We rent machines to garment workshops and want to add a white, wheeled humanoid service robot with two arms. It picks cut cloth off a table and lays it at a sewing machine, where workshops are short of hands. Units change site every few weeks and get knocked by trolleys. One technician sets them up and mends them with hand tools, so worn or broken pieces must be easy to swap. This is a premium product: uptime counts for more than price.

It works beside people, at 10 to 35 °C, in air full of lint. Anyone must be able to stop it at once, and then move a stopped arm by hand without tools. While it drives, it must notice people in its way.

| Target or limit | Value |
|---|---|
| Yearly volume | 100 |
| Load | 2 kg in each hand: briefly at full reach, lastingly at 0.6 m from the shoulder |
| Work area | 300 mm in from the edge of a table 800 mm high, with the base outside the table |
| Grip | opens 40 mm, pinches with 30 N |
| Tool interface at the wrists | ISO 9409-1-50-4-M6 |
| Height | 1,850 mm at most |
| Floor space | within a circle of 650 mm |
| Mass | 110 kg at most |
| Driving | 0.7 m/s, ramps of 1 in 12, sills of 4 mm |
| Standing | both arms stretched and loaded on a floor tilted 5° |
| Supply | 5 hours at a mean of 280 W, 48 V nominal |

## Design

**What the table and the load ask**

The fingertips lie 826 mm from the shoulder's roll axis, and the load 811 mm. With the shoulders 1,300 mm high, a straight arm touches the 800 mm table √(826² − 500²) = 657 mm ahead. The base takes 279 mm of that, so 378 mm remain over the table.

A lifting column loses. Raising the shoulders to 1,470 mm, near the height limit, cuts the forward reach to 483 mm, and the table never changes height.

The load asks 2 × 9.81 × 0.811 = 15.9 N m of the shoulder. The arm itself adds about 21, so a stretched arm asks 37 N m and two ask 74.

**Six feet under two stretched arms**

Three feet at a radius of 290, about all that a 650 mm circle allows, put the tipping edge only 145 mm from the middle. Two drive wheels at ±190 and four castors at ±148, ±177 put it at 159 mm with the castors trailed inward, in a base of only Ø558.

With 86 kg and both loads, 90 × 9.81 × 0.159 = 140 N m stands against 74. An 11 kg steel ballast behind the axle adds 12, so 78 N m remain. With the centre of mass taken at 0.5 m, a 5° tilt uses 38.

Six rigid feet would lift the drive wheels at the foot of a ramp, where the floor drops 177 / 12 / 2 = 7.4 mm under them. So each wheel hangs on a swing arm with 9 mm of travel each way. A 150 N gas spring, 162 mm from the pivot, gives 150 × 162 / 114 = 213 N; the wheel's weight brings that to about 240. The springs lock without current, which makes the wheels rigid feet whenever the robot stands.

At a 4 mm sill a Ø50 castor needs 0.65 of its load as push. If one pair carried all 403 N that the drive wheels don't, that is 260 N. Two wheels at a friction of 0.6 pull 288.

Turning on the wheels would mean unlocking them with the arms out. A waist joint of ±90° turns from table to machine instead.

**Fifteen joints from four modules**

Planetary gears with 10 arcminutes of play would let the fingers wander 2.4 mm. Hollow strain-wave reducers avoid that and pass the cables through their middle. Four module sizes serve the waist and both seven-axis arms, so few spares are stocked. All values are in N m; the motor column is motor torque × 100 at 70% efficiency.

| Axis | Asked | Reducer rated / peak | Motor gives |
|---|---|---|---|
| Waist | 19 (9 kg m² to 60°/s in 0.5 s) | 67 / 110 | 77 |
| Shoulder pitch, roll | 37 | 34 / 57 | 42 |
| Arm twist, elbow | about 18 | 24 / 37 | 25 |
| Forearm twist, wrist pitch | about 6.5 | 7.7 / 19 | 8.7 |
| Wrist turn | little; the load lies near its axis | 7.7 / 19 | 8.7 |
| Neck, two axes | under 1 | 2 / 5 | bought servo |
| Each wheel | 2.6 on the ramp, 9 at the sill | 6 / 18 | hub motor |

The brakes hold 60 N m at waist, shoulder and elbow, and 20 in the smallest modules. The output bearings' tilting ratings must be confirmed with their supplier. In the shoulder bracket the thin part of the cheek is 52 × 8: 40 N m / 555 mm³ = 72 MPa, a seventh of 7075's yield of about 500; the step at its heel has no radius yet, and that notch has to be checked for fatigue. The spine, Ø58 with a Ø38 bore, sees about 5 MPa.

**Hands that keep the cloth**

Each jaw runs on its own rail and Tr5 × 1 screw, and gears link the two. A rack would drop the cloth at every stop; these screws lock themselves. The jaws open 50 mm. At 40 N the fingertip loads its carriage with 40 × 0.070 = 2.8 N m, of the 4.8 it bears.

**Lint, power and cables**

Two fans draw air through a washable filter, so the skirt blows outward at its gaps. A 48 V, 36 Ah pack holds 1,728 Wh; five hours at 280 W take 1,400, or 81%.

The trunk passes the waist's bore to a board in the chest. From there supply and CAN run down each arm through its joints' central tubes. The wrist cameras' cables hang outside the arms: they can snag, but are changed without opening a joint.

**Materials for a hundred a year**

Injection moulds don't pay at this volume. Large skins are formed over simple tools, so each is an open shell; small ones are printed.

| Pieces | Material | Process and what it asks |
|---|---|---|
| Base cover, skirts, chest, back | ABS | vacuum formed, routed; no undercuts |
| Head, neck, waist covers, battery door | tough resin | printed, painted |
| Arm covers | heat-resistant resin | printed; their bosses touch warm links |
| Rear panel, ribs, blocks, head frame, fingers, module caps | PA12 | sintered from powder |
| Visor, chest window | smoked PC | vacuum formed, trimmed |
| Housings, front plates, tubes, waist hub | 6061 | turned; seats bored in one set-up |
| Brackets, knuckles, tool flanges | 7075 | milled and turned |
| Shoulder beam, swing arms, gripper bodies, jaws | 6061 | laser-cut or milled |
| Trays, beam webs, gripper lids, lidar stand | 5052 | laser-cut; the stand is bent |
| Deck, ballast, battery frame, column, hoops | S235 | laser-cut, bent, welded |
| Rotor shafts | C45 | turned, seats ground |
| Pivot pins, spring posts | stainless 303 | turned |
| Gripper gears | brass | hobbed |
| Circuit boards | FR4 | four or six layers |

Reducers, frameless motors, brakes, encoders, hub wheels, castors, gas springs, neck servos, battery, computers, cameras and lidars are bought.

**Building and mending**

Modules are built and closed on the bench. The deck gets its suspension, ballast and cover, then the welded column, waist, spine and shoulder beam. Each arm grows outward from the shoulder, threading its cables as it goes. Head, covers and battery come last.

Arm covers are halves on M3 screws. The battery slides out after six screws; the rear lidar must come off first, and two dowels restore its aim.

**Check against the brief**

| Target | Verdict |
|---|---|
| 100 a year | met: no process needs a costly mould |
| Price | not costed |
| 2 kg, lasting at 0.6 m | about 27 N m of 34 at the shoulder; to be tested |
| 2 kg, full reach | 37 N m: over rated, under peak, so brief only; the motor's 42 rest on an assumed efficiency, to be tested |
| 300 mm over the table | met with slanting fingers, 378; with upright fingers only about 230 |
| Grip | opening met, 50 mm; 40 N to be tested |
| Tool interface | fits, though the dowel's hole, Ø6.02, is 0.008 wider than the standard's H7 allows |
| Height, floor space | met, 1,677 mm and Ø558 |
| 110 kg | estimate 86, though adding up the pieces gives about 99; to be weighed |
| 0.7 m/s | 0.79 at 650°/s; met |
| Sill, ramp | the ramp takes 84 N at most; at the sill 86 kg need 260 N of the 288, on an assumed friction, and 99 kg need 345, too much without the stronger gas springs below; both to be tested |
| Standing at 5° | about 40 N m left with the arms forward, 16 with them backward, where the ballast works against us; to be tested |
| 5 h at 280 W, 48 V | met with a new pack, 81%, until it has lost 19% of its capacity; recharging at 5 A takes about six hours, and the buyer must say whether uptime allows that |
| Stop | missed in front: one button, on the back and out of sight from the front, opens both contactors; to be tested |
| Moving a stopped arm | a button beside each shoulder; the arm should sink at 14°/s at most; to be tested. With the main switch off or the pack empty the button is dead, so it needs a supply of its own |
| Noticing people | two lidars, about 240° each; to be tested, and their safety rating to be confirmed |
| Working beside people | not shown: at 120°/s a stretched arm's fingertips move at 1.7 m/s; the speed that keeps a blow within ISO/TS 15066 has to be worked out and measured before release |
| Lint, 10 to 35 °C | to be tested |
| Swaps with hand tools | met for fingers, battery, body skins and the arms' outer covers; joint modules, the covers between a joint's cheeks and the neck sleeve come out only once what lies beyond them is off, to be tested; drive wheels and castors come off only from below, so jacking points must be added for one technician to raise the robot |

Trade-offs in this model:

- The robot drives only with the waist within 30° and the arms' moment under 40 N m, because the castors then carry only 403 N: 403 × 0.159 + 12 − 40 leaves 36. A ramp and braking at 0.5 m/s² together take 37 + 22 = 59, so on ramps the arms' moment must stay under 17. Facing uphill, the ballast works against us: 403 × 0.159 − 12 − 37 leaves 15, enough for only 0.3 m/s².
- A wedge still closes to about 3 mm at the elbow and 1 mm at the wrist. The last degrees run slowly and with limited force.
- The grippers keep their hold after a stop, also on a finger.

**It can topple, and it won't let go of a finger**

None of these changes is in the model that follows; all of them hold up its release.

- Castors at ±148, ±212 in a base of Ø628 must bring the margin to 171 − 12 − 74 − 38 = 47 N m with the arms backward, and to 24 uphill with empty hands and the stronger gas springs below; the drive wheels then need 11 mm of travel, as the foot of a ramp takes 212 / 12 / 2 = 8.8. Over the table 343 mm remain, 195 with upright fingers; a trolley's knock and a stop on the ramp are to be tested.
- Two more stop buttons must sit left and right on the front skirt, above table height, in series with the first.
- Each gripper needs a knob on a lead screw, to open the jaws by hand.
- Fixed stops must keep the wedges at elbow and wrist 25 mm open; the bending this costs has to be worked out.
- The wider deck adds about 4 kg, which makes 90 or 103. Once the robot is weighed, it needs gas springs to match, 160 N or 190: 305 N of pull against 269 at the sill, or 356 against 296.
- The tool flange's dowel hole must be reamed to H7.
- The arms' release buttons need a 24 V supply that works with the main switch off or the pack empty, and the base needs jacking points.

Would the buyer stock a spare arm, to swap whole at the shoulder?

design.py (build123d, millimetres) builds the pieces and their assembly, and ends with product, the parts list, where each made piece names the folder of its shop programs. Its other words: bodies: what moves as one, the first standing still; joins: how the copies of a body hold; joints: a tree, each at 0 in the pose drawn; stops: copies that meet at the end of a range; loops: pins that close a linkage; couples: gears, screws, belts and cables; rolls: how it runs on the floor; cables: drawn only; order: each copy with the way it comes from, and how far; show: about six seconds of the product at work; along: threaded on before the wire is fixed; yearly: how many are made in a year; spec: the ratings, loads, sizes and flows of such a product; drives: what moves each axis; tools: tool points with their payload. Part 1 of 5:

FILE: design.py
"""Wheeled two-arm garment humanoid: round base, conical skirt, torso on a waist joint, two seven-axis arms with grippers, and a head."""

import math
from bisect import bisect
from collections import defaultdict
from dataclasses import dataclass
from functools import cache
from itertools import accumulate

from build123d import *


# ---------------------------------------------------------------- axes
WAIST_Z = 900  # output face of the waist module
SHOULDER_Z, SHOULDER_X = 1300, 150  # J1 and its output face
TO_J2, TO_J3, TO_J4, TO_J5, TO_J6, TO_J7 = 65, 120, 160, 120, 160, 98  # from each axis or output face to the next
NECK_Z, NOD_Z = 1405, 1470  # output face of the neck's yaw servo, and the pitch axis
# J1 forward, J2 outward, J3 inward, J4 bent, J5, J6 and J7, from a hanging arm
POSE = {"right": (90, 20, -30, 59, 98, -9, 77), "left": (-23, 28, 9, 71, -30, 11, 10)}
WAIST_POSE = 12
RANGES = ((-170, 170), (-10, 120), (-170, 170), (0, 130), (-170, 170), (-90, 90), (-170, 170))
WAIST_RANGE, NECK_RANGE, NOD_RANGE = (-90, 90), (-90, 90), (-10, 25)
JAW_STROKE = 25

# ---------------------------------------------------------------- skin
BASE_R, BASE_LOW, BASE_TOP, BASE_EDGE, BASE_DRAFT, BASE_WALL = 273, 25, 140, 6, 3, 2.5
SKIRT_LOW, SKIRT_TOP, SKIRT_WALL, SEAM = 141, 922, 2.6, 0.5
SKIRT_R = ((SKIRT_LOW, 225), (530, 186), (SKIRT_TOP, 134))  # height and radius
SCAN_HIGH, SCAN_WIDE = 166, 428  # the lidar's slot
COLLAR_TOP, DRUM_R = 930, 83
TORSO_WALL, TORSO_DRAFT, HEM_SIDE, HEM_FRONT, NECK_TOP, NECKLINE, NECKLINE_HALF = 2.2, 3, 968, 993, 1440, 1419, 46
TORSO_TOP, NECK_GAP = 1414, 2  # the seam under the neckline, above which the skin turns with the head
# height, half width, depth in front, depth behind, fullness
TORSO = [(950, 122, 92, 88, 2.4), (1030, 122, 94, 88, 2.4), (1100, 128, 103, 90, 2.4), (1160, 138, 113, 94, 2.5), (1205, 146, 117, 96, 2.5),
         (1240, 151, 116, 97, 2.5), (1275, 163, 109, 95, 2.5), (1310, 172, 98, 90, 2.5), (1340, 168, 86, 83, 2.4), (1362, 150, 76, 76, 2.3),
         (1380, 114, 67, 69, 2.2), (1400, 82, 58, 62, 2.1), (1420, 63, 52, 56, 2), (1440, 53, 49, 52, 2), (1456, 50, 48, 50, 2)]
CREASE = ((950, 66), (1150, 68), (1195, 78), (1225, 100), (1243, 130), (1256, 180))  # height, and how far out the flank begins
FLANK, FLANK_BLEND = 6, 16  # how far the flank lies back, and over what width
BREAST_LINE = ((0, 1234), (40, 1250), (120, 1300))  # how far out, and the height of the crease from the window to each armpit
BREAST, BREAST_BLEND, BREAST_FADE = 3, 22, (1270, 1370)  # how far the breast stands out above it, over what width, and where it runs out
WINDOW_Z, WINDOW_SIZE, BADGE_Z, BADGE_SIZE = 1208, (44, 15), 1188, (54, 22)
HEAD_WALL, HEAD_SPLIT = 2.5, 46
# height, half width, front, back, fullness
HEAD = [(1440, 22, -56, -8, 2), (1450, 40, -68, 26, 2), (1468, 54, -79, 52, 2.1), (1500, 68, -89, 72, 2.2), (1545, 76, -94, 86, 2.2), (1585, 77, -94, 90, 2.2), (1677, 77, -94, 90, 2.1)]
CROWN = 84
VISOR_Z, VISOR_SIZE, PANE, PANE_RIM = 1555, (122, 37), 1.2, 3
EAR_Y, EAR_Z, EAR_R, EAR_X = 0, 1570, 38, 79
COVER_WALL = 2
BOSS_RELIEF, BOSS_WINDOW = 7, 4.8  # the boss at an arm tube's root is cut back for the reducer, and there its counterbore lies open
# along the limb from the fork's axis, half height in the plane of swing, half width along the axis, fullness
SHOULDER_CAP = [(-63, 61, 61, 2), (-40, 58, 59, 2.2), (-15, 51, 54, 2.5), (48, 48, 51, 2.6)]
UPPER_ARM = [(-216, 41, 41, 2), (-200, 44, 44, 2), (-165, 46, 46, 2.1), (-110, 46, 47, 2.3), (-60, 44, 47, 2.7), (-15, 41, 47, 3.4), (40, 40, 47, 3.5)]
FOREARM = [(-218, 37, 37, 2), (-180, 41, 41, 2), (-140, 43, 43, 2.1), (-90, 41, 43, 2.5), (-50, 38, 43, 3.1), (-15, 35, 43, 3.9), (35, 35, 43, 4)]
ELBOW_SCOOP = ((52, -10), (26, -37), (26, -78), (52, -112))  # where the forearm folds into the upper arm
CROOK = ((33.5, 45.5), (36.5, 51.5), (39, 60), (48, 85), (50, 125))  # the dish in that scoop: its radius about the folded forearm, and how far along
CROOK_VENT, CROOK_VENTS = (3, 16), (5, 12, 19)  # in the floor of the elbow's slot
CUFF_R, CUFF_FROM, CUFF_TO, CUFF_CONE = 43, 41, 110, (9, 11)  # its root is a cone, which pushes a finger out of the bending wrist
CLIP, CLIP_BORE = (4, 46, -28), 3.8  # the eye on each forearm grips the camera's cable, so that the wrist keeps its own slack

# ---------------------------------------------------------------- threads
PITCH = {2: 0.4, 2.5: 0.45, 3: 0.5, 4: 0.7, 5: 0.8, 6: 1, 8: 1.25}
CLEAR = {2: 2.4, 2.5: 2.9, 3: 3.4, 4: 4.5, 5: 5.5, 6: 6.6, 8: 9}
HEAD_D = {2: 3.8, 2.5: 4.5, 3: 5.5, 4: 7, 5: 8.5, 6: 10, 8: 13}  # ISO 4762
PILOT = 2.3  # for a 2.9 tapping screw in plastic
# Every screw in metal, but those with lock nuts, is set with medium thread locker, which is not listed among the joins

# ---------------------------------------------------------------- fits, on the diameter
PRESS, SLIP, BOND, LEAD = 0.04, 0.04, 0.06, 0.4  # interference of a bush, play of a pilot and of a bonded seat, and the lead-in chamfer
SEAT, HUB_PLAY, REAMED = 0.01, 0.03, 0.02  # a ground bearing seat k5, a hub in retaining compound, and how far a dowel's holes lie under and over
DOWEL, DOWEL_LONG, DOWEL_OUT, SMALL_DOWEL, SMALL_DOWEL_LONG = 3, 12, 4.5, 2, 8  # ISO 2338, and how far one stands out
FLAT, PRINT_GAP, WELD_GAP = 0.5, 0.3, 1  # depth of a flat on a shaft, room at each side of a printed piece, and round the column's tube
FLAT_PLAY, DOWEL_SLOT = 0.12, (5, DOWEL + 0.06)  # across the two flats of a rotor shaft, and the slot for the second dowel of a pair


# ---------------------------------------------------------------- joint modules
@dataclass(frozen=True)
class Rear:
    """What lies behind the motor; the modules of one family share it."""
    name: str
    bearing: str
    shaft: float  # the rotor bearings' bore
    race: float  # and their outside
    tube: float  # central tube, outside
    way: float  # and its bore for the cables
    brake: float
    brake_torque: float
    post_circle: float
    post_m: float
    cap: float
    lead_r: float  # where the motor's leads pass the housing's end and the brake
    lead: float  # and the bundle of the three
    track: float  # width of an encoder ring
    bundle: float  # the loose cores of the chain that runs through it

    hub = property(lambda r: r.shaft - 1)  # the rotor shaft's ends
    ring_seat = property(lambda r: r.shaft - 2.2)  # the brake's disc slides off over it
    lead_hole = property(lambda r: round(r.lead + 0.7, 1))
    rings = property(lambda r: r.tube / 2 + 2 * r.track + 0.5)  # outer radius of the motor's encoder ring


SMALL = Rear("small", "6702", 15, 21, 10, 8.4, 39, 0.2, 34, 2, 43.2, 16.5, 3.7, 3.5, 2.5)
LARGE = Rear("large", "6704", 20, 27, 15, 13, 49, 0.6, 42, 2.5, 53.2, 21, 4.6, 4, 3.5)
RATIO, FLANGE, RACE_WIDE, WINDING, BRAKE_LONG, BRAKE_FOOT, POST_LONG, BOARD, CAP_LONG, CAP_WALL = 100, 5, 4, 3.5, 9, 1.5, 13, 1.6, 21, 1.2
END_WALL, CAP_SEAT, SHIM, END_FLOAT = 5.5, 2.2, 0.5, 0.05  # the shim is chosen to leave the rotor that much play between its bearings' shoulders
# Behind the housing's end the brake's disc floats on the shaft's flats, so that both its linings bear. The motor's encoder ring is pushed on against a shoulder, and the output's
# against the central tube's end; the shim under that tube's flange is chosen to bring the two rings flush within 0.05. Both rings pull off when a brake is changed
DISC_FLOAT, RING_SHOULDER, SHAFT_END, RING_FACE, RING_LIP, RING_GAP = 0.5, 5, 8, 12, 0.5, 0.8
PILOT_DEEP, PLATE_ROOM, GROOVE_DEEP, CORD = 1.5, 0.2, 0.8, 1.2  # the reducer's recess, the front plate's room in it, and the O-ring's groove and cord
RING_GRIP = 0.1  # interference of the rings' nylon hubs
READER_ANGLE, READER_WIDE, READER_HIGH = 300, 6, 2  # the encoders' reading head, 0.5 from their rings
CASE_M, CASE_SINK, CASE_DOWEL_UP = 2.5, 1.5, 3  # the two screws that keep a module shut, and how far its dowel reaches into the reducer
POST_ANGLE, LEAD_ANGLE, PLUG_R, CHAIN_ANGLE = 90, 30, 17.5, 0  # the first of three posts, the motor's leads, the chain's plug on -y, and the plug that it leaves by
CAN_ANGLE, CORE = 215, 1.1  # the plug that CAN leaves by, and one core of the chain


@dataclass(frozen=True)
class Size:
    """One size of strain wave module. Its output face is z = 0, and it lies toward -z."""
    number: int
    outer: float
    body: float
    screws: int
    m: float
    long: float  # the reducer
    grip: float  # its flange
    cup: float
    out_circle: float
    out_m: float
    motor: float
    stack: float
    gap: float  # the stator's bore
    rotor: float  # the rotor's bore
    torque: float
    watts: int
    rated: float
    peak: float
    rear: Rear

    circle = property(lambda s: (s.outer + s.body) / 2)  # of the mounting screws
    back = property(lambda s: -s.long)
    seat = property(lambda s: s.back - FLANGE)  # the face that a link carries
    stack_low = property(lambda s: s.back - 6 - s.stack)
    wall = property(lambda s: s.stack_low - WINDING - 1)
    end = property(lambda s: s.wall - END_WALL)  # of the motor housing
    board = property(lambda s: s.end - BRAKE_FOOT - POST_LONG)
    length = property(lambda s: CAP_LONG - s.end)
    pilot = property(lambda s: s.rear.tube + 6)
    o_ring = property(lambda s: s.body - 6)  # its bore


# The reducers are short cup units, rated by their permitted average and repeated peak torque; the motors are wound to these stack lengths, and both are made to order.
# The stretched arm with 2 kg asks 37 N m of the shoulder: it holds that for a while, and works within 0.7 m. A brake holds 1.6 times as much or more
SIZE_14 = Size(14, 56, 44, 6, 3, 22, 17, 36, 24, 3, 40, 10, 27, 17, 0.125, 60, 7.7, 19, SMALL)
SIZE_17 = Size(17, 66, 54, 8, 3, 25, 17, 44, 32, 4, 50, 12, 35, 26, 0.36, 120, 24, 37, LARGE)
SIZE_20 = Size(20, 76, 64, 12, 3, 28, 17, 52, 38, 4, 60, 12, 42, 33, 0.6, 200, 34, 57, LARGE)
SIZE_25 = Size(25, 92, 76, 8, 4, 34, 22, 64, 48, 5, 70, 16, 49, 40, 1.1, 400, 67, 110, LARGE)
SIZES = (SIZE_14, SIZE_17, SIZE_20, SIZE_25)
OUT_SCREWS, OUT_ANGLE = 8, 22.5
# Each housing, output and link is clocked by a dowel; a joint's zero is stored in its driver with the output's dowel square to the housing's


# ---------------------------------------------------------------- links
@dataclass(frozen=True)
class Tube:
    """A turned link: its floor sits on a module's output, and its flange carries what follows."""
    size: Size
    long: float
    bore: float
    flange: float
    circle: float
    m: float


@dataclass(frozen=True)
class Bracket:
    """An angle: the foot stands on the link before, and the cheek takes the output of a module that lies crosswise."""
    face: float  # the cheek's inner face, from the limb's middle
    cheek: float
    cheek_r: float
    cheek_holes: tuple  # pilot, circle, count, thread
    heel: tuple  # how much thicker the cheek is toward the foot, and from how far off the axis
    back: float  # from the axis to the foot's seat
    foot_r: float
    foot_holes: tuple


@dataclass(frozen=True)
class Fork:
    """A bending joint: the crosswise module, the twisting one behind it, and their covers."""
    name: str
    cross: Size
    twist: Size
    reach: float  # from the axis to the twisting module's output
    cup_from: float  # where the knuckle's tongue ends and its cup begins, beyond the twisting module's plugs
    collar_screw: float
    bracket: Bracket
    band: float  # radius of the tongue's cover
    tongue: float  # and its half width
    collar: tuple  # radius and place of the cover's round end
    slot: tuple  # (x, z) of the slot in the fork's cover


CABLE_WINDOW, WINDOW_UP, BUSH_LONG = (10, 15, 4), 8.5, 9.5  # in each bracket's heel, with its height over the foot
FOOT, FOOT_SCREW, FLOOR, TONGUE_PLATE, TUBE_WALL, TUBE_SCREWS = 10, 6.5, 7, 16, 3, 6
NOTCH, NOTCH_R = 32, 6.5  # in the knuckles of shoulder and elbow: a finger's way to the twisting module's plugs
UPPER_TUBE = Tube(SIZE_17, 58, 41, 59, 52, 3)
FORE_TUBE = Tube(SIZE_14, 98, 31, 49, 42, 3)
WAIST_HUB = Tube(SIZE_25, 90, 58, 100, 88, 5)
SHOULDER = Fork("Shoulder", SIZE_20, SIZE_17, TO_J3, 58, 69, Bracket(34, 8, 26, (21, 38, 8, 4), (3, 34), TO_J2, 26, (21, 38, 8, 4)), 45, 30,
                ((37, 55), (40, 62.5)), ((-70, -18), (-30, -18), (25, -48), (70, -57), (70, 60), (-70, 60)))
ELBOW = Fork("Elbow", SIZE_17, SIZE_14, TO_J5, 60, 65, Bracket(32.5, 6, 22, (21, 32, 8, 4), (4.5, 30), TO_J4 - UPPER_TUBE.long, 29.5, (44, 52, 6, 3)), 39, 25,
             ((32, 47), (35, 53), (36.5, 60.5)), ((-60, -16), (-20, -16), (-13, -40), (17, -58), (60, -58), (60, 60), (-60, 60)))
WRIST = Fork("Wrist", SIZE_14, SIZE_14, TO_J7, 45, 56, Bracket(30.5, 5, 18, (16, 24, 8, 3), (4.5, 29.5), TO_J6 - FORE_TUBE.long, 24.5, (34, 42, 6, 3)), 34, 25,
             ((CUFF_R - CUFF_CONE[0], CUFF_FROM), (CUFF_R, CUFF_FROM + CUFF_CONE[1]), (CUFF_R, CUFF_TO - 2), (CUFF_R - 2, CUFF_TO)), ((-60, -35.5), (60, -35.5), (60, 60), (-60, 60)))
FORKS = (SHOULDER, ELBOW, WRIST)
SKINS = {SHOULDER: SHOULDER_CAP, ELBOW: UPPER_ARM, WRIST: FOREARM}
TOOL_FLANGE, TOOL_D, TOOL_CIRCLE, TOOL_RECESS, TOOL_DOWEL, TOOL_M = 13, 63, 50, 31.5, 6, 6  # ISO 9409-1-50-4-M6
TOOL_FLOOR, SPIGOT = 4, 5  # the recess is 6 deep over its screws' heads
SUNK_HEAD = {5: 11.2, 6: 13.44}  # ISO 10642

# ---------------------------------------------------------------- gripper: z along the tool, x the jaws' way, the camera toward +y
ADAPTER_D, ADAPTER = 72, 7
GRIP_HALF, GRIP_DEEP, GRIP_TOP, SIDE_PLATE, LID = 26, 21, 78, 4, 2  # half the body's width and depth
GRIP_WALL, GRIP_ROOM, GRIP_SLOT = 5, 36, 5.5  # back and roof, where the drive's room begins, and half the slot for the jaws
EAR_HOLES, EAR = [(x, y) for x in (-10, 10) for y in (-27, 27)], (15, 32, 4)
EAR_DOWELS, SIDE_DOWELS = [(0, y) for y in (-27, 27)], ((0, 19.5), (GRIP_WALL / 2 - GRIP_DEEP, 64.5))
GRIP_POCKET, LID_HOLES = (36, 40, 5.5), [(x, z) for x in (-22, 22) for z in (9, 30)]
SIDE_HOLES = [(k * y, z) for k in (-1, 1) for y, z in ((14, 19.5), (9.5, GRIP_TOP - GRIP_WALL / 2), (18, GRIP_TOP - GRIP_WALL / 2))]
# Each jaw has its own rail and its own screw Tr5 x 1; the screws are geared together, and lock themselves. 0.052 N m at the motor gives 40 N
SCREW_Z, GEAR_MODULE, GEAR_TEETH, GEAR_WIDE, GEAR_BORE, GEAR_X, NUT_D, NUT_LONG = 64.5, 0.8, 18, 4, 4, -23, 8, 9
SCREW_Y, MOTOR_Z, MOTOR_D, MOTOR_NOSE, MOTOR_LONG = GEAR_MODULE * GEAR_TEETH / 2, SCREW_Z - GEAR_MODULE * GEAR_TEETH, 16, -20, 45
MOTOR_HOLES, MOTOR_DOWELS = ([(x, z) for x in (-10, 10)] for z in (MOTOR_Z - 11.5, MOTOR_Z))
SCREW_FLOAT, NUT_PLAY = 0.1, 0.3  # behind each bearing of a lead screw, and across its thread
RAIL_Y, RAIL_LONG, RAIL_HOLES = 14, 58, (-22.5, -7.5, 7.5, 22.5)  # miniature rail 7 with a long carriage, which bears 4.8 N m; the full grip asks 2.8
CARRIAGE_X, CARRIAGE_TOP, CARRIAGE_HOLES = -JAW_STROKE / 2, 8, [(x, y) for x in (-6.5, 6.5) for y in (-6, 6)]
JAW_FROM, JAW_WIDE, JAW_DEEP, JAW_PAD, JAW_TOP, JAW_GAP, FINGER_HOLES = 4, 9, 7, 6, 108, 0.25, (98.5, 104.5)
FINGER_ROOT, FINGER_TIP, FINGER_THICK, FINGER_WIDE, PAD, PAD_LEAD = GRIP_TOP + CARRIAGE_TOP + JAW_PAD + 2.4, 148, 22, 24, 1, (4, -4)
CAMERA_AT, CAMERA_TILT, CAMERA = (53, 60), 20, (42, 42, 23)
GRIP_BOARD, GRIP_BOARD_Z, GRIP_BOARD_HOLES = (32, 27), 20, ((-12.5, -10), (12.5, 10))  # in the pocket, with its plugs toward the lid and its y toward the flange
GRIP_PLUGS = {"supply": (0, 1), "CAN": (-10.5, 9.5), "motor": (3, -9.5), "pad 1": (-12, -1), "pad 2": (12, 0)}

# ---------------------------------------------------------------- torso and head
WAIST_PLATE_D, WAIST_PLATE, SPINE_D, SPINE_BORE = 146, 8, 58, 38
SPINE_LOW = WAIST_Z + WAIST_HUB.long + WAIST_PLATE
BEAM_LOW, BEAM_FLOOR, BEAM_TOP, BEAM_HALF, SHOULDER_PLATE = 1247, 8, 6, 42, 12
BEAM_X = SHOULDER_X + SIZE_20.seat
BEAM_HOLES = [(x * (BEAM_X - SHOULDER_PLATE / 2), y) for x in (-1, 1) for y in (-33, 33)]
BEAM_DOWELS, SPINE_CIRCLE = [(x, math.copysign(20, y)) for x, y in BEAM_HOLES], (SPINE_D + SPINE_BORE) / 2
WEB, WEB_WINDOW, WEB_PITCH, WEB_FOOT = 3, (90, 50), 48, (-36, -12, 12, 36)  # the webs close the beam to a box: their screws in each shoulder plate, and in the floor
DRUM_HOLES = [(x, y) for x in (-42, 42) for y in (-48, 48)]
RIB, RIB_HOLES, BACK_SCREWS = 12, (60, 32), 45
SERVO_D, SERVO_LONG, SERVO_CIRCLE = 42, 48, 32
BEAM_HIGH = NECK_Z - SERVO_LONG
NECK_YOKE = Bracket(SERVO_LONG / 2, 5, 16, (12, 22, 4, 3), (4.5, 24), NOD_Z - NECK_Z, 18, (12, 22, 4, 3))
SLEEVE_R, SLEEVE_LOW, SLEEVE_TOP = 38, NECK_Z - 3, 1457
HEAD_SHELF, HEAD_POST, HEAD_WALL_Y, HEAD_SCREWS = 1542, 10, 24, [(x * k, z) for k in (-1, 1) for x, z in ((44, 1515), (48, 1598))]
DEPTH_CAMERA = (90, 25, 25)
# Both look down at the table: with its nod the head sees from level to 74 degrees down, and the chest from level to 54
HEAD_SEAT, CHEST_SEAT = Pos(0, -56, 1556.5) * Rot(20, 0, 0), Pos(0, -82, 1226.5) * Rot(90 + 25, 0, 0)
HUB_BOARD, HUB_HOLES, STANDOFF = (132, 76), [(x, y) for x in (-50, 50) for y in (-30, 30)], 10
SPEAKER_AT, SPEAKER_D, CABLE_HOLE, CABLE_HOLE_D = (92, 22), 28, (50, 1285), 12
# place and diameter of each cable in the waist, and its height in the column's port
TRUNK = {"supply": (2.8, 0, 7, 5), "data": (-2.9, 2.1, 4, 1.5), "USB": (-2.9, -2.1, 4, 7), "24 V": (-0.2, -4.9, 3, -2.5), "CAN": (-0.2, 5.2, 2, None)}
TRUNK_HOLE = 32
HUB_PLUGS = {"supply": (-46, -10), "data": (28, 6), "right arm": (-43, PLUG_R), "left arm": (43, -PLUG_R), "right release": (-36, 33), "left release": (36, 33),
             "24 V": (-30, -31), "camera hub": (-17, 33), "neck": (54, 8), "speaker": (33, -33)}
CAMERA_HUB, CAMERA_HUB_AT = (96, 56, 22), (46, 1200)  # it hangs on the back rib, with its ports up
CAMERA_PORTS = {"right": -28, "24 V": -17, "head": -6, "USB": 6, "chest": 17, "left": 28}
RELEASE_AT, RELEASE_SUNK, RELEASE_HOLE = (85, 1222), 3.5, 20  # each arm's release button, in the back beside its shoulder

# ---------------------------------------------------------------- base
DECK_D, DECK_LOW, DECK = 532, 70, 8
DECK_TOP = DECK_LOW + DECK
WHEEL_D, WHEEL_WIDE, TRACK = 140, 44, 380
# Each wheel drops and rises 9, and a ramp of 1 in 12 asks 7.3. The pivot lies low: braking takes only a sixth of a wheel's load off it
SWING_X, SWING, PIVOT, PIVOT_D, SWING_RANGE = 146, 20, (-114, 40), 12, (-4.5, 4.5)
TAIL, TAIL_END, TAIL_SLOT, TOE = (96, 114), 113, (11, 45), (100, 41, 53.2)  # the forked tail stops on the deck, and the toe (its end, from and to) under it
HUB_CIRCLE, HUB_PILOT, WHEEL_SLOT, LEAD_SLOT = 34, 16, (144, 218, -96, 90), (8, 13)
PIVOT_BLOCK, BLOCK_PITCH, SIDE_PLAY = (12, 30, 13), 16, 0.2  # thick, wide, and how far it reaches under the pivot
# Two flanged bushes to ISO 3547 in each swing arm bear the overhung wheel, and their flanges its side force; the seat is H7 and the pin f7
PIVOT_WALL, PIVOT_BUSH, PIVOT_FLANGE, PIVOT_PLAY = 1, 9, 20, 0.03  # a bush's wall, length and flange, and its play on the pin
PIVOT_SEAT, BLOCK_GAP = PIVOT_D + 2 * PIVOT_WALL, SWING + 2 * (PIVOT_WALL + SIDE_PLAY)
SPRING_TOP, SPRING_PIN, EYE, EYE_WIDE, SHOULDER_LONG = (-58, 194), (104, 105), 8, 10, 12  # its eyes on the battery frame and in the tail
SPRING_D, SPRING_TUBE, SPRING_STROKE, PISTON, SPRING_HEAD, SOLENOID = 19, 112, 40, (74, 82), (134, 146), 34
SPRING_POST_D, SPRING_POST_THREAD = 22, 13
# The springs' valves are shut without current. So whenever it stands, and at every stop, the drive wheels are rigid feet between the castors, and nothing lifts it.
CASTOR_AT = [(x, y) for x in (-148, 148) for y in (-177, 177)]
CASTOR_PLATE, CASTOR_SHEET, CASTOR_HOLES, CASTOR_TRAIL = 60, 2, 48, 18
BALLAST, BALLAST_TONGUE = (282, 90, 25), (200, 240)  # it lies behind the axle, against the arms' reach
BATTERY, BATTERY_Y, BATTERY_FLANGE = (206, 280, 165), 15, (66, 159, 3)  # the flange's half width and half length
BATTERY_SCREWS, BATTERY_STOPS = [(x, BATTERY_Y + BATTERY_FLANGE[1] - 9) for x in (-55, 55)], [(x, BATTERY_Y - BATTERY_FLANGE[1] - 6) for x in (-45, 45)]
# The battery slides out through a door that closes both the base cover's back and a hatch in the rear skirt
DOOR_HALF, DOOR_SEAT, DOOR_SCREWS, DOOR_LAP, HATCH_TOP, NICHE_Y = 125, 4, (72, 108), 6, 290, 165
HANDLE = (76, 26, 8, 120)  # its opening's width and depth, its thickness, and its height on the pack
FRAME_HALF, FRAME_TOP, FRAME_LONG, FRAME_FOOT, FRAME_SHEET = 113, 264, 200, 143, 5
FRONT_HOLES, BALLAST_HOLES = ([(x, k * y) for x in (-132, 132) for y in (24, 72)] for k in (-1, 1))
COLUMN, COLUMN_WALL, COLUMN_FOOT, COLUMN_CAP, PORT, HAND_HOLE = 120, 3, (200, 10), (140, 13), 32, (76, 760)
RECESS, RECESS_PLAY = 1.5, 0.6  # in foot and cap, which place the tube for welding
FOOT_HOLES = [(i * x, k * y) for x, y in ((84, 45), (45, 84)) for i in (-1, 1) for k in (-1, 1)]
HOOP, HOOP_Z, HOOP_GAP, BLOCK_ANGLES, BLOCK = 3, (325, 620, 815), 6, (45, 135), (40, 22, 14)
SEAM_BLOCK, SEAM_SCREW = (64, 13), (20, 8)  # long and high; how far its screw lies behind the seam, and inside the hoop's edge
COLLAR_POSTS, COLLAR_ANGLES = 108, (15, 90, 165)
COVER_POSTS, POST_ANGLES, LIDAR_Y, GYRO_Y = 247, (20, 160, 200, 270, 340), -192, -170
COVER_SCREWS = [(k * x, y) for x, y in ((118, -135), (165, 130)) for k in (-1, 1)]  # they are driven from above, under the skirt's edge
COVER_OPENING = (-105, 108, -140)  # its front edge, and the half width and front edge of its bay for the battery
COVER_WING = (172, -45)  # outside the gas springs the cover reaches back past the ends of the lidar's slot
# The rear lidar stands out of its slot, so that its field meets the front one's 90 beyond the base's rim: a leg of 70 finds no place between them
REAR_LIDAR_Y, REAR_SCAN = 238, 360
STAND, STAND_SHEET, STAND_SCREWS, STAND_DOWELS = (54, 194, 222), 3, [(-9, 203), (9, 203)], [(-21, 203), (21, 203)]  # its width, and where its foot and its web begin
TRAY, TRAY_Z = (240, 270, 4), 475
TRAY_HOLES = [(x, z) for x in (-40, 40) for z in (-127, 127)]
CLINCH = 4.2  # shank of a self-clinching standoff M3
# Two fans in the rear panel draw all air through a lint filter, and keep the skirt under pressure: it blows out at every gap. Most goes down through the middle hoop
# over both trays, and leaves by the lidars' slots and under the base
FAN, FAN_HIGH, FAN_X, FAN_Z, AIR_HOLES = 60, 25, 37, -49, [(-48, -108), (48, -108), (0, 98)]
HOOP_PORTS, HOOP_SEAL = [(-96, 106), (96, 106)], (3.5, 1.25)  # the seal's lips, and its squeeze
FILTER, PLENUM, GRILLE, GRILLE_SCREWS = (144, 70, 5), 6, 3, [(0, -19), (0, 19)]
VENT, VENTS = (58, 9), [(x, z) for x in (-37, 37) for z in range(-24, 25, 12)]
POWER_BOARD, PANEL_Z, PANEL_POST, PANEL, PANEL_WALL, PANEL_R = (120, 100), 716, 60, (144, 168), 3, 12
PANEL_Y, PANEL_HOLES = COLUMN / 2 + PANEL_POST, [(-25, 3), (25, 3), (-5, 76), (0, FAN_Z)]  # it stands on the column, and the rear skirt only frames it
# x, height from the panel's middle, thread, and depth behind the panel's front
CONTROLS = {"Stop button": (-36, 54, 22, 47), "Main switch": (36, 48, 22, 55), "Charging socket": (-50, 3, 16, 12), "Release button": (0, 3, 16, 33), "Service socket": (50, 3, 16, 20)}
CONTACTS, BARREL, PANEL_THREADS = {"Stop button": (20, 38), "Main switch": (48, 54)}, 15, {22: (1.5, 26, 6), 16: (1, 18, 2.5)}  # pitch, and the nut's width and height
POWER_AT, POWER_HOLES, FUSE_PEG = (-56, 72), [(x, y) for x in (-55, 55) for y in (-45, 45)], (-34, -28)
POWER_PLUGS = {"battery": (-36, -39), "contactors": (-9, -39), "wheels": (16, -39), "trunk": (39, -39), "waist": (52, -16), "resistor": (52, 3), "24 V": (-52, -16), "12 V": (-52, 3)}
UNIT_FLANGE = 2.6
# the bought boxes on the trays: side of the column, size, places
UNITS = {"Motion computer": (-1, (112, 96, 36), [(-60, 68)]), "Perception computer": (-1, (112, 96, 42), [(60, 68)]), "Wheel driver": (-1, (170, 84, 32), [(0, -72)]),
         "Contactor": (1, (50, 56, 40), [(36, 86), (90, 86)]), "Safety relay": (1, (96, 60, 23), [(68, 10)]), "Converter 24 V": (1, (92, 60, 28), [(-70, -15)]),
         "Converter 12 V": (1, (92, 60, 26), [(-70, -85)]), "Braking resistor": (1, (100, 44, 20), [(66, -66)]), "Precharge resistor": (1, (56, 30, 16), [(86, -114)])}


# ---------------------------------------------------------------- flowing bodies
CHEST = Rot(0, 0, WAIST_POSE)  # the frame of all above the waist


def between(table, at):
    """The value at a place in a table of (place, value), on straight lines."""
    k = min(max(bisect([p for p, _ in table], at), 1), len(table) - 1)
    (a, u), (b, v) = table[k - 1], table[k]
    return u + (v - u) * (at - a) / (b - a)


def half_outline(z, half, mid, deep, n, draft, count, dent):
    """Half of a section at z, from +x over to -x: 'deep' from y = mid, n 2 an ellipse and 4 nearly square, leaning in by the draft."""
    lean = min(math.tan(math.radians(draft)) * abs(deep), 0.6 * half)
    turns = [k * math.pi / 400 for k in range(401)]
    rise = [abs(math.sin(t)) ** (2 / n) if 0 < k < 400 else 0 for k, t in enumerate(turns)]
    fine = [Vector((half - lean * r) * math.copysign(abs(math.cos(t)) ** (2 / n), math.cos(t)), mid + deep * r, z) for t, r in zip(turns, rise)]
    run = [0, *accumulate((b - a).length for a, b in zip(fine, fine[1:]))]
    spots = [(bisect(run, s := run[-1] * k / count) - 1, s) for k in range(1, count)]
    points = [fine[0], *(dent(fine[i] + (fine[i + 1] - fine[i]) * ((s - run[i]) / (run[i + 1] - run[i]))) for i, s in spots), fine[-1]]
    ways = [Vector(-lean, way * deep, 0).normalized() * (run[-1] / count) for way in (1, -1)]
    return Edge.make_spline(points, ways, parameters=list(range(count + 1)), scale=False)


def even(rows, step):
    """Rows at even steps, on curves that pass through the given ones and never overshoot them."""
    steps = [math.hypot(b[0] - a[0], max(abs(v - u) for u, v in zip(a[1:4], b[1:4]))) for a, b in zip(rows, rows[1:])]
    rates = [[(v - u) / h for u, v in zip(a, b)] for a, b, h in zip(rows, rows[1:], steps)]
    slopes = [rates[0], *([2 * p * q / (p + q) if p * q > 0 else 0 for p, q in zip(a, b)] for a, b in zip(rates, rates[1:])), rates[-1]]
    out, count = [], max(round(sum(steps) / step), 16)
    for i in range(count):
        s, k = i * sum(steps) / (count - 1), 0
        while k < len(steps) - 1 and s > steps[k]:
            s, k = s - steps[k], k + 1
        t, h = s / steps[k], steps[k]
        out.append([(1 + 2 * t) * (1 - t) ** 2 * a + t * (1 - t) ** 2 * h * p + t * t * (3 - 2 * t) * b + t * t * (t - 1) * h * q for a, b, p, q in zip(rows[k], rows[k + 1], slopes[k], slopes[k + 1])])
    return out


def inset(rows, wall):
    """Rows (z, half width, y0, y1, n) one wall further in."""
    near = [(rows[max(k - 1, 0)], rows[min(k + 1, len(rows) - 1)]) for k in range(len(rows))]
    return [(r[0], *(r[i] + way * wall * math.hypot(1, (b[i] - a[i]) / (b[0] - a[0])) for i, way in ((1, -1), (2, 1), (3, -1))), r[4]) for r, (a, b) in zip(rows, near)]


def closed(rows, depth, wall, barrel):
    """Closes the last row over depth: as a dome, or as a barrel about y."""
    z, half, y0, y1, n = rows[-1]
    mid, tip = (y0 + y1) / 2, []
    for f in (1, 0.99, 0.97, 0.93, 0.87, 0.8, 0.7, 0.6, 0.5, 0.4, 0.3, 0.2, 0.12, 0.05):
        out = math.sqrt(1 - f * f)
        g = (1 - out ** n) ** (1 / n) if barrel else f
        tip.append((z - depth + (depth - wall) * out, half * f, mid + (y0 - mid) * g, mid + (y1 - mid) * g, n + (2.4 - n) * out ** 2 * barrel))
    return [*rows[:-1], *tip]


def lofted(rows, step=12, side=0, past=0, mid=None, draft=0, count=12, dent=lambda p: p):
    """A smooth solid along z through rows (z, half width, y0, y1, n). side 1 or -1 keeps one side of the parting and reaches 'past' over it."""
    wires = []
    for z, half, y0, y1, n in even(rows, step):
        y = (y0 + y1) / 2 if mid is None else mid - side * past
        halves = [half_outline(z, half, y, end - y, n, draft, count, dent) for way, end in ((1, y1), (-1, y0)) if way != -side]
        wires.append(Wire(halves + [Edge.make_line((-half, y, z), (half, y, z))] * abs(side)))
    return Solid.make_loft(wires)


@cache
def limb(fork, wall=0, side=0):
    """The body of a forked link in the frame of its fork, or with a wall the room inside it."""
    rows = [(z, high, -wide, wide, n) for z, high, wide, n in SKINS[fork]]
    depth = rows[-1][0]
    if wall:
        rows = inset(rows, wall)
        rows[0] = (rows[0][0] - 1, *rows[0][1:])
    return lofted(closed(rows, depth, wall, True), 10, side, bool(wall), 0)


def blend(t):
    """Rises smoothly from 0 to 1 while t does."""
    t = min(max(t, 0), 1)
    return t * t * (3 - 2 * t)


def flank(p, wall):
    """Sets the front's flanks back, outside the crease that runs from each armpit down the belly, and the breast forward; the inside follows at the same wall."""
    slope = (between(CREASE, p.Z + 10) - between(CREASE, p.Z - 10)) / 20
    t = min(max((abs(p.X) - between(CREASE, p.Z)) / math.hypot(1, slope) / FLANK_BLEND + 0.5, 0), 1)
    breast = blend((p.Z - between(BREAST_LINE, abs(p.X))) / BREAST_BLEND + 0.5) * blend((BREAST_FADE[1] - p.Z) / (BREAST_FADE[1] - BREAST_FADE[0]))
    return Vector(p.X, p.Y + (FLANK * blend(t) - BREAST * breast + 0.7 * wall * t * (1 - t) / (1 + slope ** 2)) * min(-p.Y / 60, 1), p.Z) if p.Y < 0 else p


def torso_rows():
    return [(z, half, -front, back, n) for z, half, front, back, n in TORSO]


@cache
def torso(side, wall=0):
    """The front (-1) or back (1) half of the torso, or the room inside it."""
    rows = torso_rows()
    return lofted(inset(even(rows, 6), wall) if wall else rows, 13, side, 0.2 * bool(wall), 0, TORSO_DRAFT, 32 if side < 0 else 14, lambda p: flank(p, wall))


@cache
def skull(wall=0):
    rows = inset(HEAD, wall) if wall else HEAD
    return lofted(closed([(rows[0][0] + wall, *rows[0][1:]), *rows[1:]], CROWN, wall, False), 11)


def arm_frames(side):
    """The frames of one arm's seven links: z runs along the limb, and y is the axis of each fork."""
    out, q = (1 if side == "left" else -1), POSE[side]
    root = CHEST * Location(Plane((out * SHOULDER_X, 0, SHOULDER_Z), x_dir=(0, 0, -1), z_dir=(out, 0, 0)))
    moves = (Rot(0, 0, -out * q[0]), Pos(0, 0, TO_J2) * Rot(0, 90 - q[1], 0), Pos(0, 0, TO_J3) * Rot(0, 0, -out * (90 - q[2])), Pos(0, 0, TO_J4) * Rot(0, q[3], 0),
             Pos(0, 0, TO_J5) * Rot(0, 0, q[4]), Pos(0, 0, TO_J6) * Rot(0, q[5], 0), Pos(0, 0, TO_J7) * Rot(0, 0, q[6]))
    return list(accumulate(moves, lambda a, b: a * b, initial=root))


# ---------------------------------------------------------------- features that many pieces share
def corners(points):
    """A section's points (r, z), with a chamfer at each that has a third number."""
    out = []
    for k, (r, z, *edge) in enumerate(points):
        for a, b, *_ in (points[k - 1], points[(k + 1) % len(points)]) if edge else ():
            far = math.hypot(a - r, b - z)
            out.append((r + (a - r) * edge[0] / far, z + (b - z) * edge[0] / far))
        out += [] if edge else [(r, z)]
    return out


def drawn(points, plane=Plane.XZ):
    """The face inside a run of points."""
    return plane * Face(Wire.make_polygon([(a, b, 0) for a, b in corners(points)]))


def turned(points):
    """Revolves a section about z."""
    revolve(drawn(points), Axis.Z)


def ring(inner, outer, low, high):
    return [(inner, low), (outer, low), (outer, high), (inner, high)]


def block(x0, x1, y0, y1, z0, z1, mode=Mode.ADD):
    add(Solid.make_box(abs(x1 - x0), abs(y1 - y0), abs(z1 - z0), Plane((min(x0, x1), min(y0, y1), min(z0, z1)))), mode=mode)


def rod(d, start, way, long, mode=Mode.ADD):
    add(Solid.make_cylinder(d / 2, long, Plane(start, z_dir=way)), mode=mode)


def bore(d, start, way, deep):
    rod(d, start, way, deep, Mode.SUBTRACT)


def tapped(m, start, way, deep, blind=True):
    """A thread, with its core hole three pitches deeper if it is blind."""
    bore(m, start, way, deep)
    if blind:
        bore(m - PITCH[m], start, way, deep + 3 * PITCH[m])


def reamed(d, start, way, deep):
    """A dowel's blind hole, with its pilot hole 1.5 deeper."""
    bore(d, start, way, deep)
    bore(round(d - 0.2, 1), start, way, deep + 1.5)


def cut_flats(d, low, high, sides=(-1, 1)):
    for k in sides:
        block(k * (d / 2 - FLAT), k * d, -d, d, low, high, Mode.SUBTRACT)


def flatted(d, low, high, sides=(-1, 1)):
    """A round of that diameter with flats across x."""
    with BuildPart() as piece:
        rod(d, (0, 0, low), Z, high - low)
        cut_flats(d, low, high, sides)
    return piece.part


def eased(d, start, way, deep, lead=LEAD):
    """A fitting bore through a wall, with a lead-in at its mouth."""
    bore(d, start, way, deep)
    add(Solid.make_cone(d / 2 + lead, d / 2, lead, Plane(start, z_dir=way)), mode=Mode.SUBTRACT)


def round_about(d, count, first=0):
    """Points evenly spaced on a circle."""
    return [(d / 2 * math.cos(a), d / 2 * math.sin(a)) for a in (math.radians(first + k * 360 / count) for k in range(count))]


def pattern(holes):
    """The screws of a bracket's cheek or foot: none lies on the middle line, where the cable runs."""
    _, circle, count, _ = holes
    return round_about(circle, count, 0 if count == 6 else 180 / count)


def clock(circle, count):
    """The dowel on a circle of screws, midway between two of them."""
    return round_about(circle, 1, 30 if count == 6 else 0)[0]


X, Y, Z = Vector(1, 0, 0), Vector(0, 1, 0), Vector(0, 0, 1)


# ---------------------------------------------------------------- covers of the arms
def foot_outline(b, z):
    """A bracket's foot: round, and drawn out to the cheek."""
    r, w, heel, outside = b.foot_r, b.cheek_r, b.face - b.heel[0], b.face + b.cheek
    touch = math.atan2(heel, w) - math.acos(r / math.hypot(w, heel))
    x, y = r * math.cos(touch), r * math.sin(touch)
    with BuildSketch(Plane.XY.offset(z)) as foot:
        with BuildLine():
            ThreePointArc((x, y), (0, -r), (-x, y))
            Polyline((-x, y), *[(-w, heel)] * (r > w), (-w, outside), (w, outside), *[(w, heel)] * (r > w), (x, y))
        make_face()
    return foot.sketch


def cover_screws(fork, side):
    """Place along the limb, and height of the metal, for each screw of a fork's cover."""
    b, tube = fork.bracket, {ELBOW: UPPER_TUBE, WRIST: FORE_TUBE}.get(fork)
    first = (FOOT_SCREW - b.back, b.face + b.cheek if side > 0 else b.foot_r)
    return [first] + ([(FLOOR / 2 - b.back - tube.long, tube.bore / 2 + TUBE_WALL)] if tube else [])


def crook(wall):
    """The dish that the elbow's collar and the forearm's root fold into, or its back."""
    (r, start), *rest = CROOK
    return revolved([(0, start - wall), (r + wall, start - wall), *[(r + wall, z) for r, z in rest], (0, rest[-1][1])]).rotate(Axis.Y, RANGES[3][1])


@cache
def make_fork_cover(fork, side):
    """Half of a shoulder cap, upper arm or forearm: a shell with a bulkhead at each screw, and the slot that the tongue swings in."""
    b, screws = fork.bracket, cover_screws(fork, side)
    with BuildPart() as room:
        add(limb(fork, COVER_WALL, side))
        if fork is ELBOW:
            extrude(drawn([(x - COVER_WALL, z + k * COVER_WALL / 2) for (x, z), k in zip(ELBOW_SCOOP, (2, 1, -1, -1))]), 60, both=True, mode=Mode.SUBTRACT)
            add(crook(COVER_WALL), mode=Mode.SUBTRACT)
            with BuildSketch(Plane.XZ) as pocket:  # the slot is walled in, so that no open edge shears a finger
                (x0, z0), (x1, z1) = fork.slot[2:4]
                Polygon((x0 - COVER_WALL, 0), (x0 - COVER_WALL, z0 - 1), (x1 - 1, z1 - COVER_WALL), (60, z1 - COVER_WALL), (60, 0), align=None)
                Circle(fork.cross.outer / 2 + 1, mode=Mode.SUBTRACT)
            extrude(pocket.sketch, fork.tongue + 2.6, both=True, mode=Mode.SUBTRACT)
        for z, _ in screws:
            block(-70, 70, -70, 70, z - 1.2, z + 1.2, Mode.SUBTRACT)
            bore(9.5, (0, -side * 5, z), side * Y, 75)
        for k in (-1, 1) if fork is WRIST else ():  # the slot's floor; on the drive side it lets the cheek pass
            low = min(z for _, z in fork.slot)
            block(k * (b.cheek_r + 0.5) * (side > 0), k * 70, -fork.tongue - 2, fork.tongue + 2, low - COVER_WALL, low, Mode.SUBTRACT)
    with BuildPart() as cover:
        add(limb(fork, 0, side))
        if fork is ELBOW:
            extrude(drawn(ELBOW_SCOOP), 60, both=True, mode=Mode.SUBTRACT)
        add(room.part, mode=Mode.SUBTRACT)
        extrude(drawn(fork.slot), fork.tongue + 1, both=True, mode=Mode.SUBTRACT)
        if fork is ELBOW:
            add(crook(0), mode=Mode.SUBTRACT)
            bore(2 * fork.band + 3, (0, -fork.tongue - 1, 0), Y, 2 * fork.tongue + 2)
            floor = Plane(((x0 + x1) / 2, 0, (z0 + z1) / 2), x_dir=Y, z_dir=(z0 - z1, 0, x1 - x0))
            with BuildSketch(floor) as vents:
                with Locations(*[(side * y, 0) for y in CROOK_VENTS]):
                    SlotOverall(*CROOK_VENT[::-1], rotation=90)
            extrude(vents.sketch, -COVER_WALL - 1, mode=Mode.SUBTRACT)
        extrude(foot_outline(b, -b.back - 3), FOOT + 7, mode=Mode.SUBTRACT)
        for z, metal in screws[1:]:
            bore(2 * metal, (0, 0, z - 6), Z, 12)
            bore(2 * (metal + BOSS_RELIEF), (0, 0, z - FLOOR / 2), -Z, 3)
            block(-BOSS_WINDOW / 2, BOSS_WINDOW / 2, side * (metal + 3), side * (metal + BOSS_RELIEF), z, z - FLOOR, Mode.SUBTRACT)
        if fork is WRIST and side > 0:
            rod(9, Vector(CLIP) - 4 * Z, Z, 8)
            bore(CLIP_BORE, Vector(CLIP) - 4 * Z, Z, 8)
            block(CLIP[0] - 1.5, CLIP[0] + 1.5, CLIP[1], CLIP[1] + 5, CLIP[2] - 4, CLIP[2] + 4, Mode.SUBTRACT)
        for z, metal in screws:
            bore(CLEAR[3], (0, 0, z), side * Y, 70)
            bore(6.2, (0, side * (metal + 3), z), side * Y, 70)
        whole, under = cover.part, (FOOT + 4 - b.back, 0)
        block(-70, 70, -SEAM / 4, SEAM / 4, -250, 60, Mode.SUBTRACT)
        if fork is ELBOW and side > 0:  # the slot's floor lies behind the bracket's cheek, so the free side carries it across
            block(-b.cheek_r - 2 * PRINT_GAP, b.cheek_r + 2 * PRINT_GAP, 0, b.face + b.cheek + PRINT_GAP, *under, Mode.SUBTRACT)
        elif fork is ELBOW:
            with BuildPart(mode=Mode.PRIVATE) as across:
                block(-b.cheek_r - PRINT_GAP, b.cheek_r + PRINT_GAP, -fork.tongue - 1, 0, *under)
                add(whole, mode=Mode.INTERSECT)
                mirror(about=Plane.XZ)
            add(across.part)
    return cover.part


def tongue_outline(fork, wall):
    r, (w, z) = fork.band - wall, fork.collar[0]
    w = min(w - 0.5, fork.band - 2) - wall
    touch = math.atan2(z, w) - math.acos(r / math.hypot(w, z))
    x, up, top = r * math.cos(touch), r * math.sin(touch), z + CUFF_CONE[1] - 1 - wall if fork is WRIST else z + 3
    with BuildSketch(Plane.XZ) as tongue:
        with BuildLine():
            ThreePointArc((x, up), (0, -r), (-x, up))
            Polyline((-x, up), (-w, top), (w, top), (x, up))
        make_face()
    return tongue.sketch


@cache
def make_tongue_cover(fork, side):
    """Half of the cover of a knuckle: the band that shows in the fork's slot, and a collar; at the wrist the collar is the cuff."""
    cup, z, (_, start), (wide, end) = cup_r(fork), fork.collar_screw, fork.collar[0], fork.collar[-1]
    lip = [] if fork is WRIST else [(cup + 3, end), (cup + 3, z + 5)]
    inside = [(r - COVER_WALL, min(max(h, start + COVER_WALL), end - COVER_WALL)) for r, h in fork.collar]
    with BuildPart() as cover:
        extrude(tongue_outline(fork, 0), fork.tongue, both=True)
        turned([(0, start), *fork.collar, *lip, (0, lip[-1][1] if lip else end)])
        extrude(tongue_outline(fork, COVER_WALL), fork.tongue - COVER_WALL, both=True, mode=Mode.SUBTRACT)
        bore(2 * (fork.band - 2.5), (0, -50, 0), Y, 100)
        bore(2 * cup, (0, 0, start + COVER_WALL), Z, 70)
        if fork is WRIST:
            revolve(drawn([(0, start + COVER_WALL), *inside, (0, end - COVER_WALL)]), Axis.Z, mode=Mode.SUBTRACT)
            bore(TOOL_D + 3, (0, 0, end - 5), Z, 10)
            block(1 - CUFF_R * 0.7, CUFF_R * 0.7 - 1, -CUFF_R * 0.7, CUFF_R * 0.7, z - 1.2, z + 1.2)
            rod(9.5, (0, 1 - CUFF_R, z), Y, 2 * CUFF_R - 2)
            bore(2 * cup, (0, 0, z - 6), Z, 12)
        bore(CLEAR[3], (0, 0, z), side * Y, 70)
        bore(6.2, (0, side * (cup + 3), z), side * Y, 70)
        block(-70, 70, side * SEAM / 4, -side * 70, -70, 130, Mode.SUBTRACT)
    return cover.part


# ---------------------------------------------------------------- head
def front_oval(size, z, more=0, round_ends=True):
    """An opening seen from the front, as a body that runs in along y."""
    with BuildPart() as oval:
        with BuildSketch(Plane.XZ.offset(30)):
            with Locations((0, z)):
                SlotOverall(size[0] + 2 * more, size[1] + 2 * more) if round_ends else Ellipse(size[0] / 2 + more, size[1] / 2 + more)
        extrude(amount=110)
    return oval.part

@cache
def head_shell():
    with BuildPart() as room:
        add(skull(HEAD_WALL))
        for x, z in HEAD_SCREWS:
            bore(9.5, (x, -100, z), Y, 200)
        for k in (-1, 1):
            bore(2 * EAR_R + 4, (k * (EAR_X - 12), EAR_Y, EAR_Z), k * X, 20)
    with BuildPart() as shell:
        add(skull())
        add(room.part, mode=Mode.SUBTRACT)
        r = SLEEVE_R + 2
        for z in (NOD_Z + 10, NOD_Z - 40):  # the neck's room, through the whole nod
            back, front = [r / math.cos(math.radians(a)) + (NOD_Z - z) * math.tan(math.radians(abs(a) + 3.5)) if z < NOD_Z else r + 0.5 for a in NOD_RANGE]
            with BuildSketch(Plane.XY.offset(z)):
                with Locations((0, (back - front) / 2)):
                    SlotOverall(back + front, 2 * r, rotation=90)
        loft(mode=Mode.SUBTRACT)
        block(-60, 60, HEAD_WALL_Y - 4, HEAD_WALL_Y, 1508, 1605, Mode.SUBTRACT)
        for k in (-1, 1):
            bore(2 * EAR_R, (k * (EAR_X - 10), EAR_Y, EAR_Z), k * X, 20)
    return shell.part


def rear_of_head(gap):
    """All behind the seam, the nape behind the neck, and the rear shell's four bosses."""
    with BuildPart() as rear:
        block(-100, 100, HEAD_SPLIT + gap, 120, 1400, 1700)
        block(gap - SLEEVE_R - 9, SLEEVE_R + 9 - gap, gap, 120, 1400, NOD_Z + 12 - gap)
        for x, z in HEAD_SCREWS:
            rod(10.5 - 4 * gap, (x, HEAD_WALL_Y - 2, z), Y, 30)
    return rear.part


@cache
def make_face_shell():
    with BuildPart() as rebate:  # the visor is bonded into it
        add(front_oval(VISOR_SIZE, VISOR_Z))
        add(skull(PANE), mode=Mode.SUBTRACT)
    with BuildPart() as face:
        add(head_shell())
        add(rear_of_head(-SEAM / 4), mode=Mode.SUBTRACT)
        add(rebate.part, mode=Mode.SUBTRACT)
        add(front_oval(VISOR_SIZE, VISOR_Z, -PANE_RIM), mode=Mode.SUBTRACT)
        for x, z in HEAD_SCREWS:
            bore(PILOT, (x, HEAD_WALL_Y, z), -Y, 18)
    return face.part


@cache
def make_rear_head_shell():
    with BuildPart() as rear:
        add(head_shell())
        add(rear_of_head(SEAM / 4), mode=Mode.INTERSECT)
        for x, z in HEAD_SCREWS:
            bore(CLEAR[3], (x, 0, z), Y, 100)
            bore(6.4, (x, HEAD_WALL_Y + 3, z), Y, 100)
    return rear.part


def pane(outside, inside, outline):
    """A window of formed sheet."""
    with BuildPart() as window:
        add(outside)
        add(outline, mode=Mode.INTERSECT)
        add(inside, mode=Mode.SUBTRACT)
    return window.part


@cache
def make_visor():
    return pane(skull(), skull(PANE), front_oval(VISOR_SIZE, VISOR_Z, -PRINT_GAP))


@cache
def make_ear():
    """A raised ring round a sunken disc; z points out of the head."""
    with BuildPart() as ear:
        turned([(0, 0), (EAR_R - PRINT_GAP, 0), (EAR_R - PRINT_GAP, 3), (EAR_R - 8, 9), (EAR_R - 13, 10), (EAR_R - 16, 7), (0, 8)])
        fillet(ear.edges().filter_by(GeomType.CIRCLE).filter_by_position(Axis.Z, 8.5, 11), 2)
    return ear.part


@cache
def make_neck_sleeve():
    """A tube round the yoke, in a collar that carries the torso's skin on; the chin dips into its neckline wherever the head looks."""
    z, b, floor, rows = NECK_Z + FOOT_SCREW, NECK_YOKE, TORSO_TOP + NECK_GAP, torso_rows()[-5:]
    with BuildPart() as room:
        add(lofted(inset(even(rows, 6), TORSO_WALL), mid=0, draft=TORSO_DRAFT))
        block(-80, 80, -80, 80, floor + TORSO_WALL, NECK_TOP, Mode.INTERSECT)
    with BuildPart() as sleeve:
        add(lofted(rows, mid=0, draft=TORSO_DRAFT))
        block(-80, 80, -80, 80, floor, NECK_TOP, Mode.INTERSECT)
        add(room.part, mode=Mode.SUBTRACT)
        with BuildSketch(Plane.XZ):
            with BuildLine():
                neckline = ThreePointArc((-NECKLINE_HALF, NECK_TOP + 1), (0, NECKLINE), (NECKLINE_HALF, NECK_TOP + 1))
                Line(neckline @ 1, neckline @ 0)
            make_face()
        extrude(amount=80, mode=Mode.SUBTRACT)
        rod(2 * SLEEVE_R, (0, 0, SLEEVE_LOW), Z, SLEEVE_TOP - SLEEVE_LOW)
        bore(2 * (SLEEVE_R - TORSO_WALL), (0, 0, SLEEVE_LOW), Z, SLEEVE_TOP - SLEEVE_LOW)
        for way, metal in ((X, b.face + b.cheek), (-X, b.foot_r)):
            rod(9, way * metal + Z * z, way, SLEEVE_R - 1 - metal)
            bore(CLEAR[3], Z * z, way, 60)
            bore(6.2, way * (metal + 3) + Z * z, way, 60)
    return sleeve.part


# ---------------------------------------------------------------- torso, skirt and base
def hem_arch():
    """The hem's arch, seen from the front."""
    half = TORSO[0][1]
    with BuildSketch(Plane.XZ) as cuts:
        with BuildLine():
            ThreePointArc((-half - 1, HEM_SIDE), (0, HEM_FRONT), (half + 1, HEM_SIDE))
            Polyline((half + 1, HEM_SIDE), (half + 1, 940), (-half - 1, 940), (-half - 1, HEM_SIDE))
        make_face()
    return cuts.sketch


def on_back(x, z):
    """The plane that touches the back shell there."""
    spot, normal = max(torso(1).find_intersection_points(Axis((x, 0, z), Y)), key=lambda hit: hit[0].Y)
    return Plane(spot, z_dir=normal)


def release_seat(k):
    """On the back rib, under the shell."""
    return on_back(k * RELEASE_AT[0], RELEASE_AT[1]).offset(-RELEASE_SUNK)


def back_screws():
    return [(x, z) for x in (-BACK_SCREWS, BACK_SCREWS) for z in (SPINE_LOW + 3 + RIB / 2, BEAM_LOW - RIB / 2)]


@cache
def make_torso_shell(side):
    """The chest (-1) or the back (1), formed from sheet."""
    with BuildPart() as shell:
        add(torso(side))
        add(torso(side, TORSO_WALL), mode=Mode.SUBTRACT)
        block(SEAM - SHOULDER_X, SHOULDER_X - SEAM, side * SEAM, side * 150, HEM_SIDE, TORSO_TOP, Mode.INTERSECT)
        extrude(hem_arch(), 150, both=True, mode=Mode.SUBTRACT)
        if side < 0:
            add(front_oval(WINDOW_SIZE, WINDOW_Z), mode=Mode.SUBTRACT)
        else:
            for x, z in back_screws():
                bore(CLEAR[3], (x, 0, z), Y, 150)
            for d, (x, z) in ((CABLE_HOLE_D, CABLE_HOLE), (RELEASE_HOLE, RELEASE_AT)):  # for the wrist cameras' cables and the arms' release buttons
                for seat in (on_back(k * x, z) for k in (-1, 1)):
                    bore(d, seat.origin + 5 * seat.z_dir, -seat.z_dir, 12)
    return shell.part


@cache
def make_chest_window():
    """Bonded behind the chest's opening."""
    return pane(torso(-1, TORSO_WALL), torso(-1, TORSO_WALL + PANE), front_oval(WINDOW_SIZE, WINDOW_Z, PANE_RIM))


@cache
def make_badge():
    with BuildPart() as badge:
        add(torso(-1).moved(Pos(0, -2, 0)))
        add(front_oval(BADGE_SIZE, BADGE_Z, round_ends=False), mode=Mode.INTERSECT)
        add(torso(-1).moved(Pos(0, -0.1, 0)), mode=Mode.SUBTRACT)  # room for its adhesive tape
    return badge.part


def skirt_r(z):
    """The skirt's outer radius: a parabola through the three given points."""
    return sum(r * math.prod((z - other) / (h - other) for other, _ in SKIRT_R if other != h) for h, r in SKIRT_R)


@cache
def skirt_body(side, wall=0, more=0):
    """Half of the skirt as a solid, or of the room inside it; 'more' runs it on past both ends."""
    levels = [SKIRT_LOW - more + k * (SKIRT_TOP - SKIRT_LOW + 2 * more) / 4 for k in range(5)]
    wires = []
    for z in levels:
        r = skirt_r(z) - wall
        wires.append(Wire([Edge.make_three_point_arc((r, 0, z), (0, side * r, z), (-r, 0, z)), Edge.make_line((-r, 0, z), (r, 0, z))]))
    return Solid.make_loft(wires)


def block_seat(level):
    """Height of the screws in the skirt's blocks on that hoop, and the skirt's inner radius there."""
    z = HOOP_Z[level] + HOOP + BLOCK[2] / 2
    return z, skirt_r(z) - SKIRT_WALL


@cache
def make_skirt(side):
    """The front (-1) or rear (1) half, formed from sheet."""
    with BuildPart() as skirt:
        add(skirt_body(side))
        add(skirt_body(side, SKIRT_WALL, 1), mode=Mode.SUBTRACT)
        block(-250, 250, side * SEAM, -side * 250, 0, 1000, Mode.SUBTRACT)
        with BuildSketch(Plane.XZ) as openings:
            with Locations((0, SKIRT_LOW - 10)):
                RectangleRounded(SCAN_WIDE if side < 0 else REAR_SCAN, 2 * (SCAN_HIGH - SKIRT_LOW + 10), 8)
            if side > 0:
                with Locations((0, PANEL_Z)):  # for the panel with the stop button and the fans
                    RectangleRounded(*PANEL, PANEL_R)
                with Locations((0, SKIRT_LOW - 10)):  # the battery's hatch
                    RectangleRounded(2 * DOOR_HALF, 2 * (HATCH_TOP - SKIRT_LOW + 10), 8)
        extrude(amount=250, dir=side * Y, mode=Mode.SUBTRACT)
        for level in (0, 2) if side > 0 else ():
            for x, y in (round_about(2, 1, angle)[0] for angle in BLOCK_ANGLES):
                bore(CLEAR[3], (0, 0, block_seat(level)[0]), (x, y, 0), 250)
    return skirt.part


def base_body(wall, low=BASE_LOW):
    """The base cover as a solid, or the room inside it."""
    lean = math.tan(math.radians(BASE_DRAFT))
    with BuildPart() as drum:
        turned([(0, low), (BASE_R - wall + (BASE_TOP - low) * lean, low), (BASE_R - wall + wall * lean, BASE_TOP - wall), (0, BASE_TOP - wall)])
        fillet(drum.edges().filter_by(GeomType.CIRCLE).sort_by(Axis.Z)[-1], BASE_EDGE - wall)
    return drum.part


@cache
def base_shell():
    with BuildPart() as cover:
        add(base_body(0))
        add(base_body(BASE_WALL, BASE_LOW - 1), mode=Mode.SUBTRACT)
        with BuildSketch(Plane.XY.offset(BASE_TOP - 10)) as opening:  # under the skirt
            Circle(SKIRT_R[0][1] - 5)
            with Locations((0, COVER_OPENING[0] - 100)):
                Rectangle(500, 200, mode=Mode.SUBTRACT)
            with Locations(*[(k * (COVER_WING[0] + 50), COVER_WING[1] - 50) for k in (-1, 1)]):
                Rectangle(100, 100, mode=Mode.SUBTRACT)
            Rectangle(2 * COVER_OPENING[1], -2 * COVER_OPENING[2])
            for x, y in COVER_SCREWS[2:]:
                with Locations(Pos(x, y) * Rot(0, 0, math.degrees(math.atan2(y, x))) * Pos(15, 0)):
                    SlotCenterToCenter(30, 16, mode=Mode.SUBTRACT)
            fillet([v for v in opening.vertices() if v.Y < 0 or math.hypot(v.X, v.Y) > SKIRT_R[0][1] - 6 and abs(v.Y) > 1], 4)
        extrude(amount=20, mode=Mode.SUBTRACT)
    return cover.part
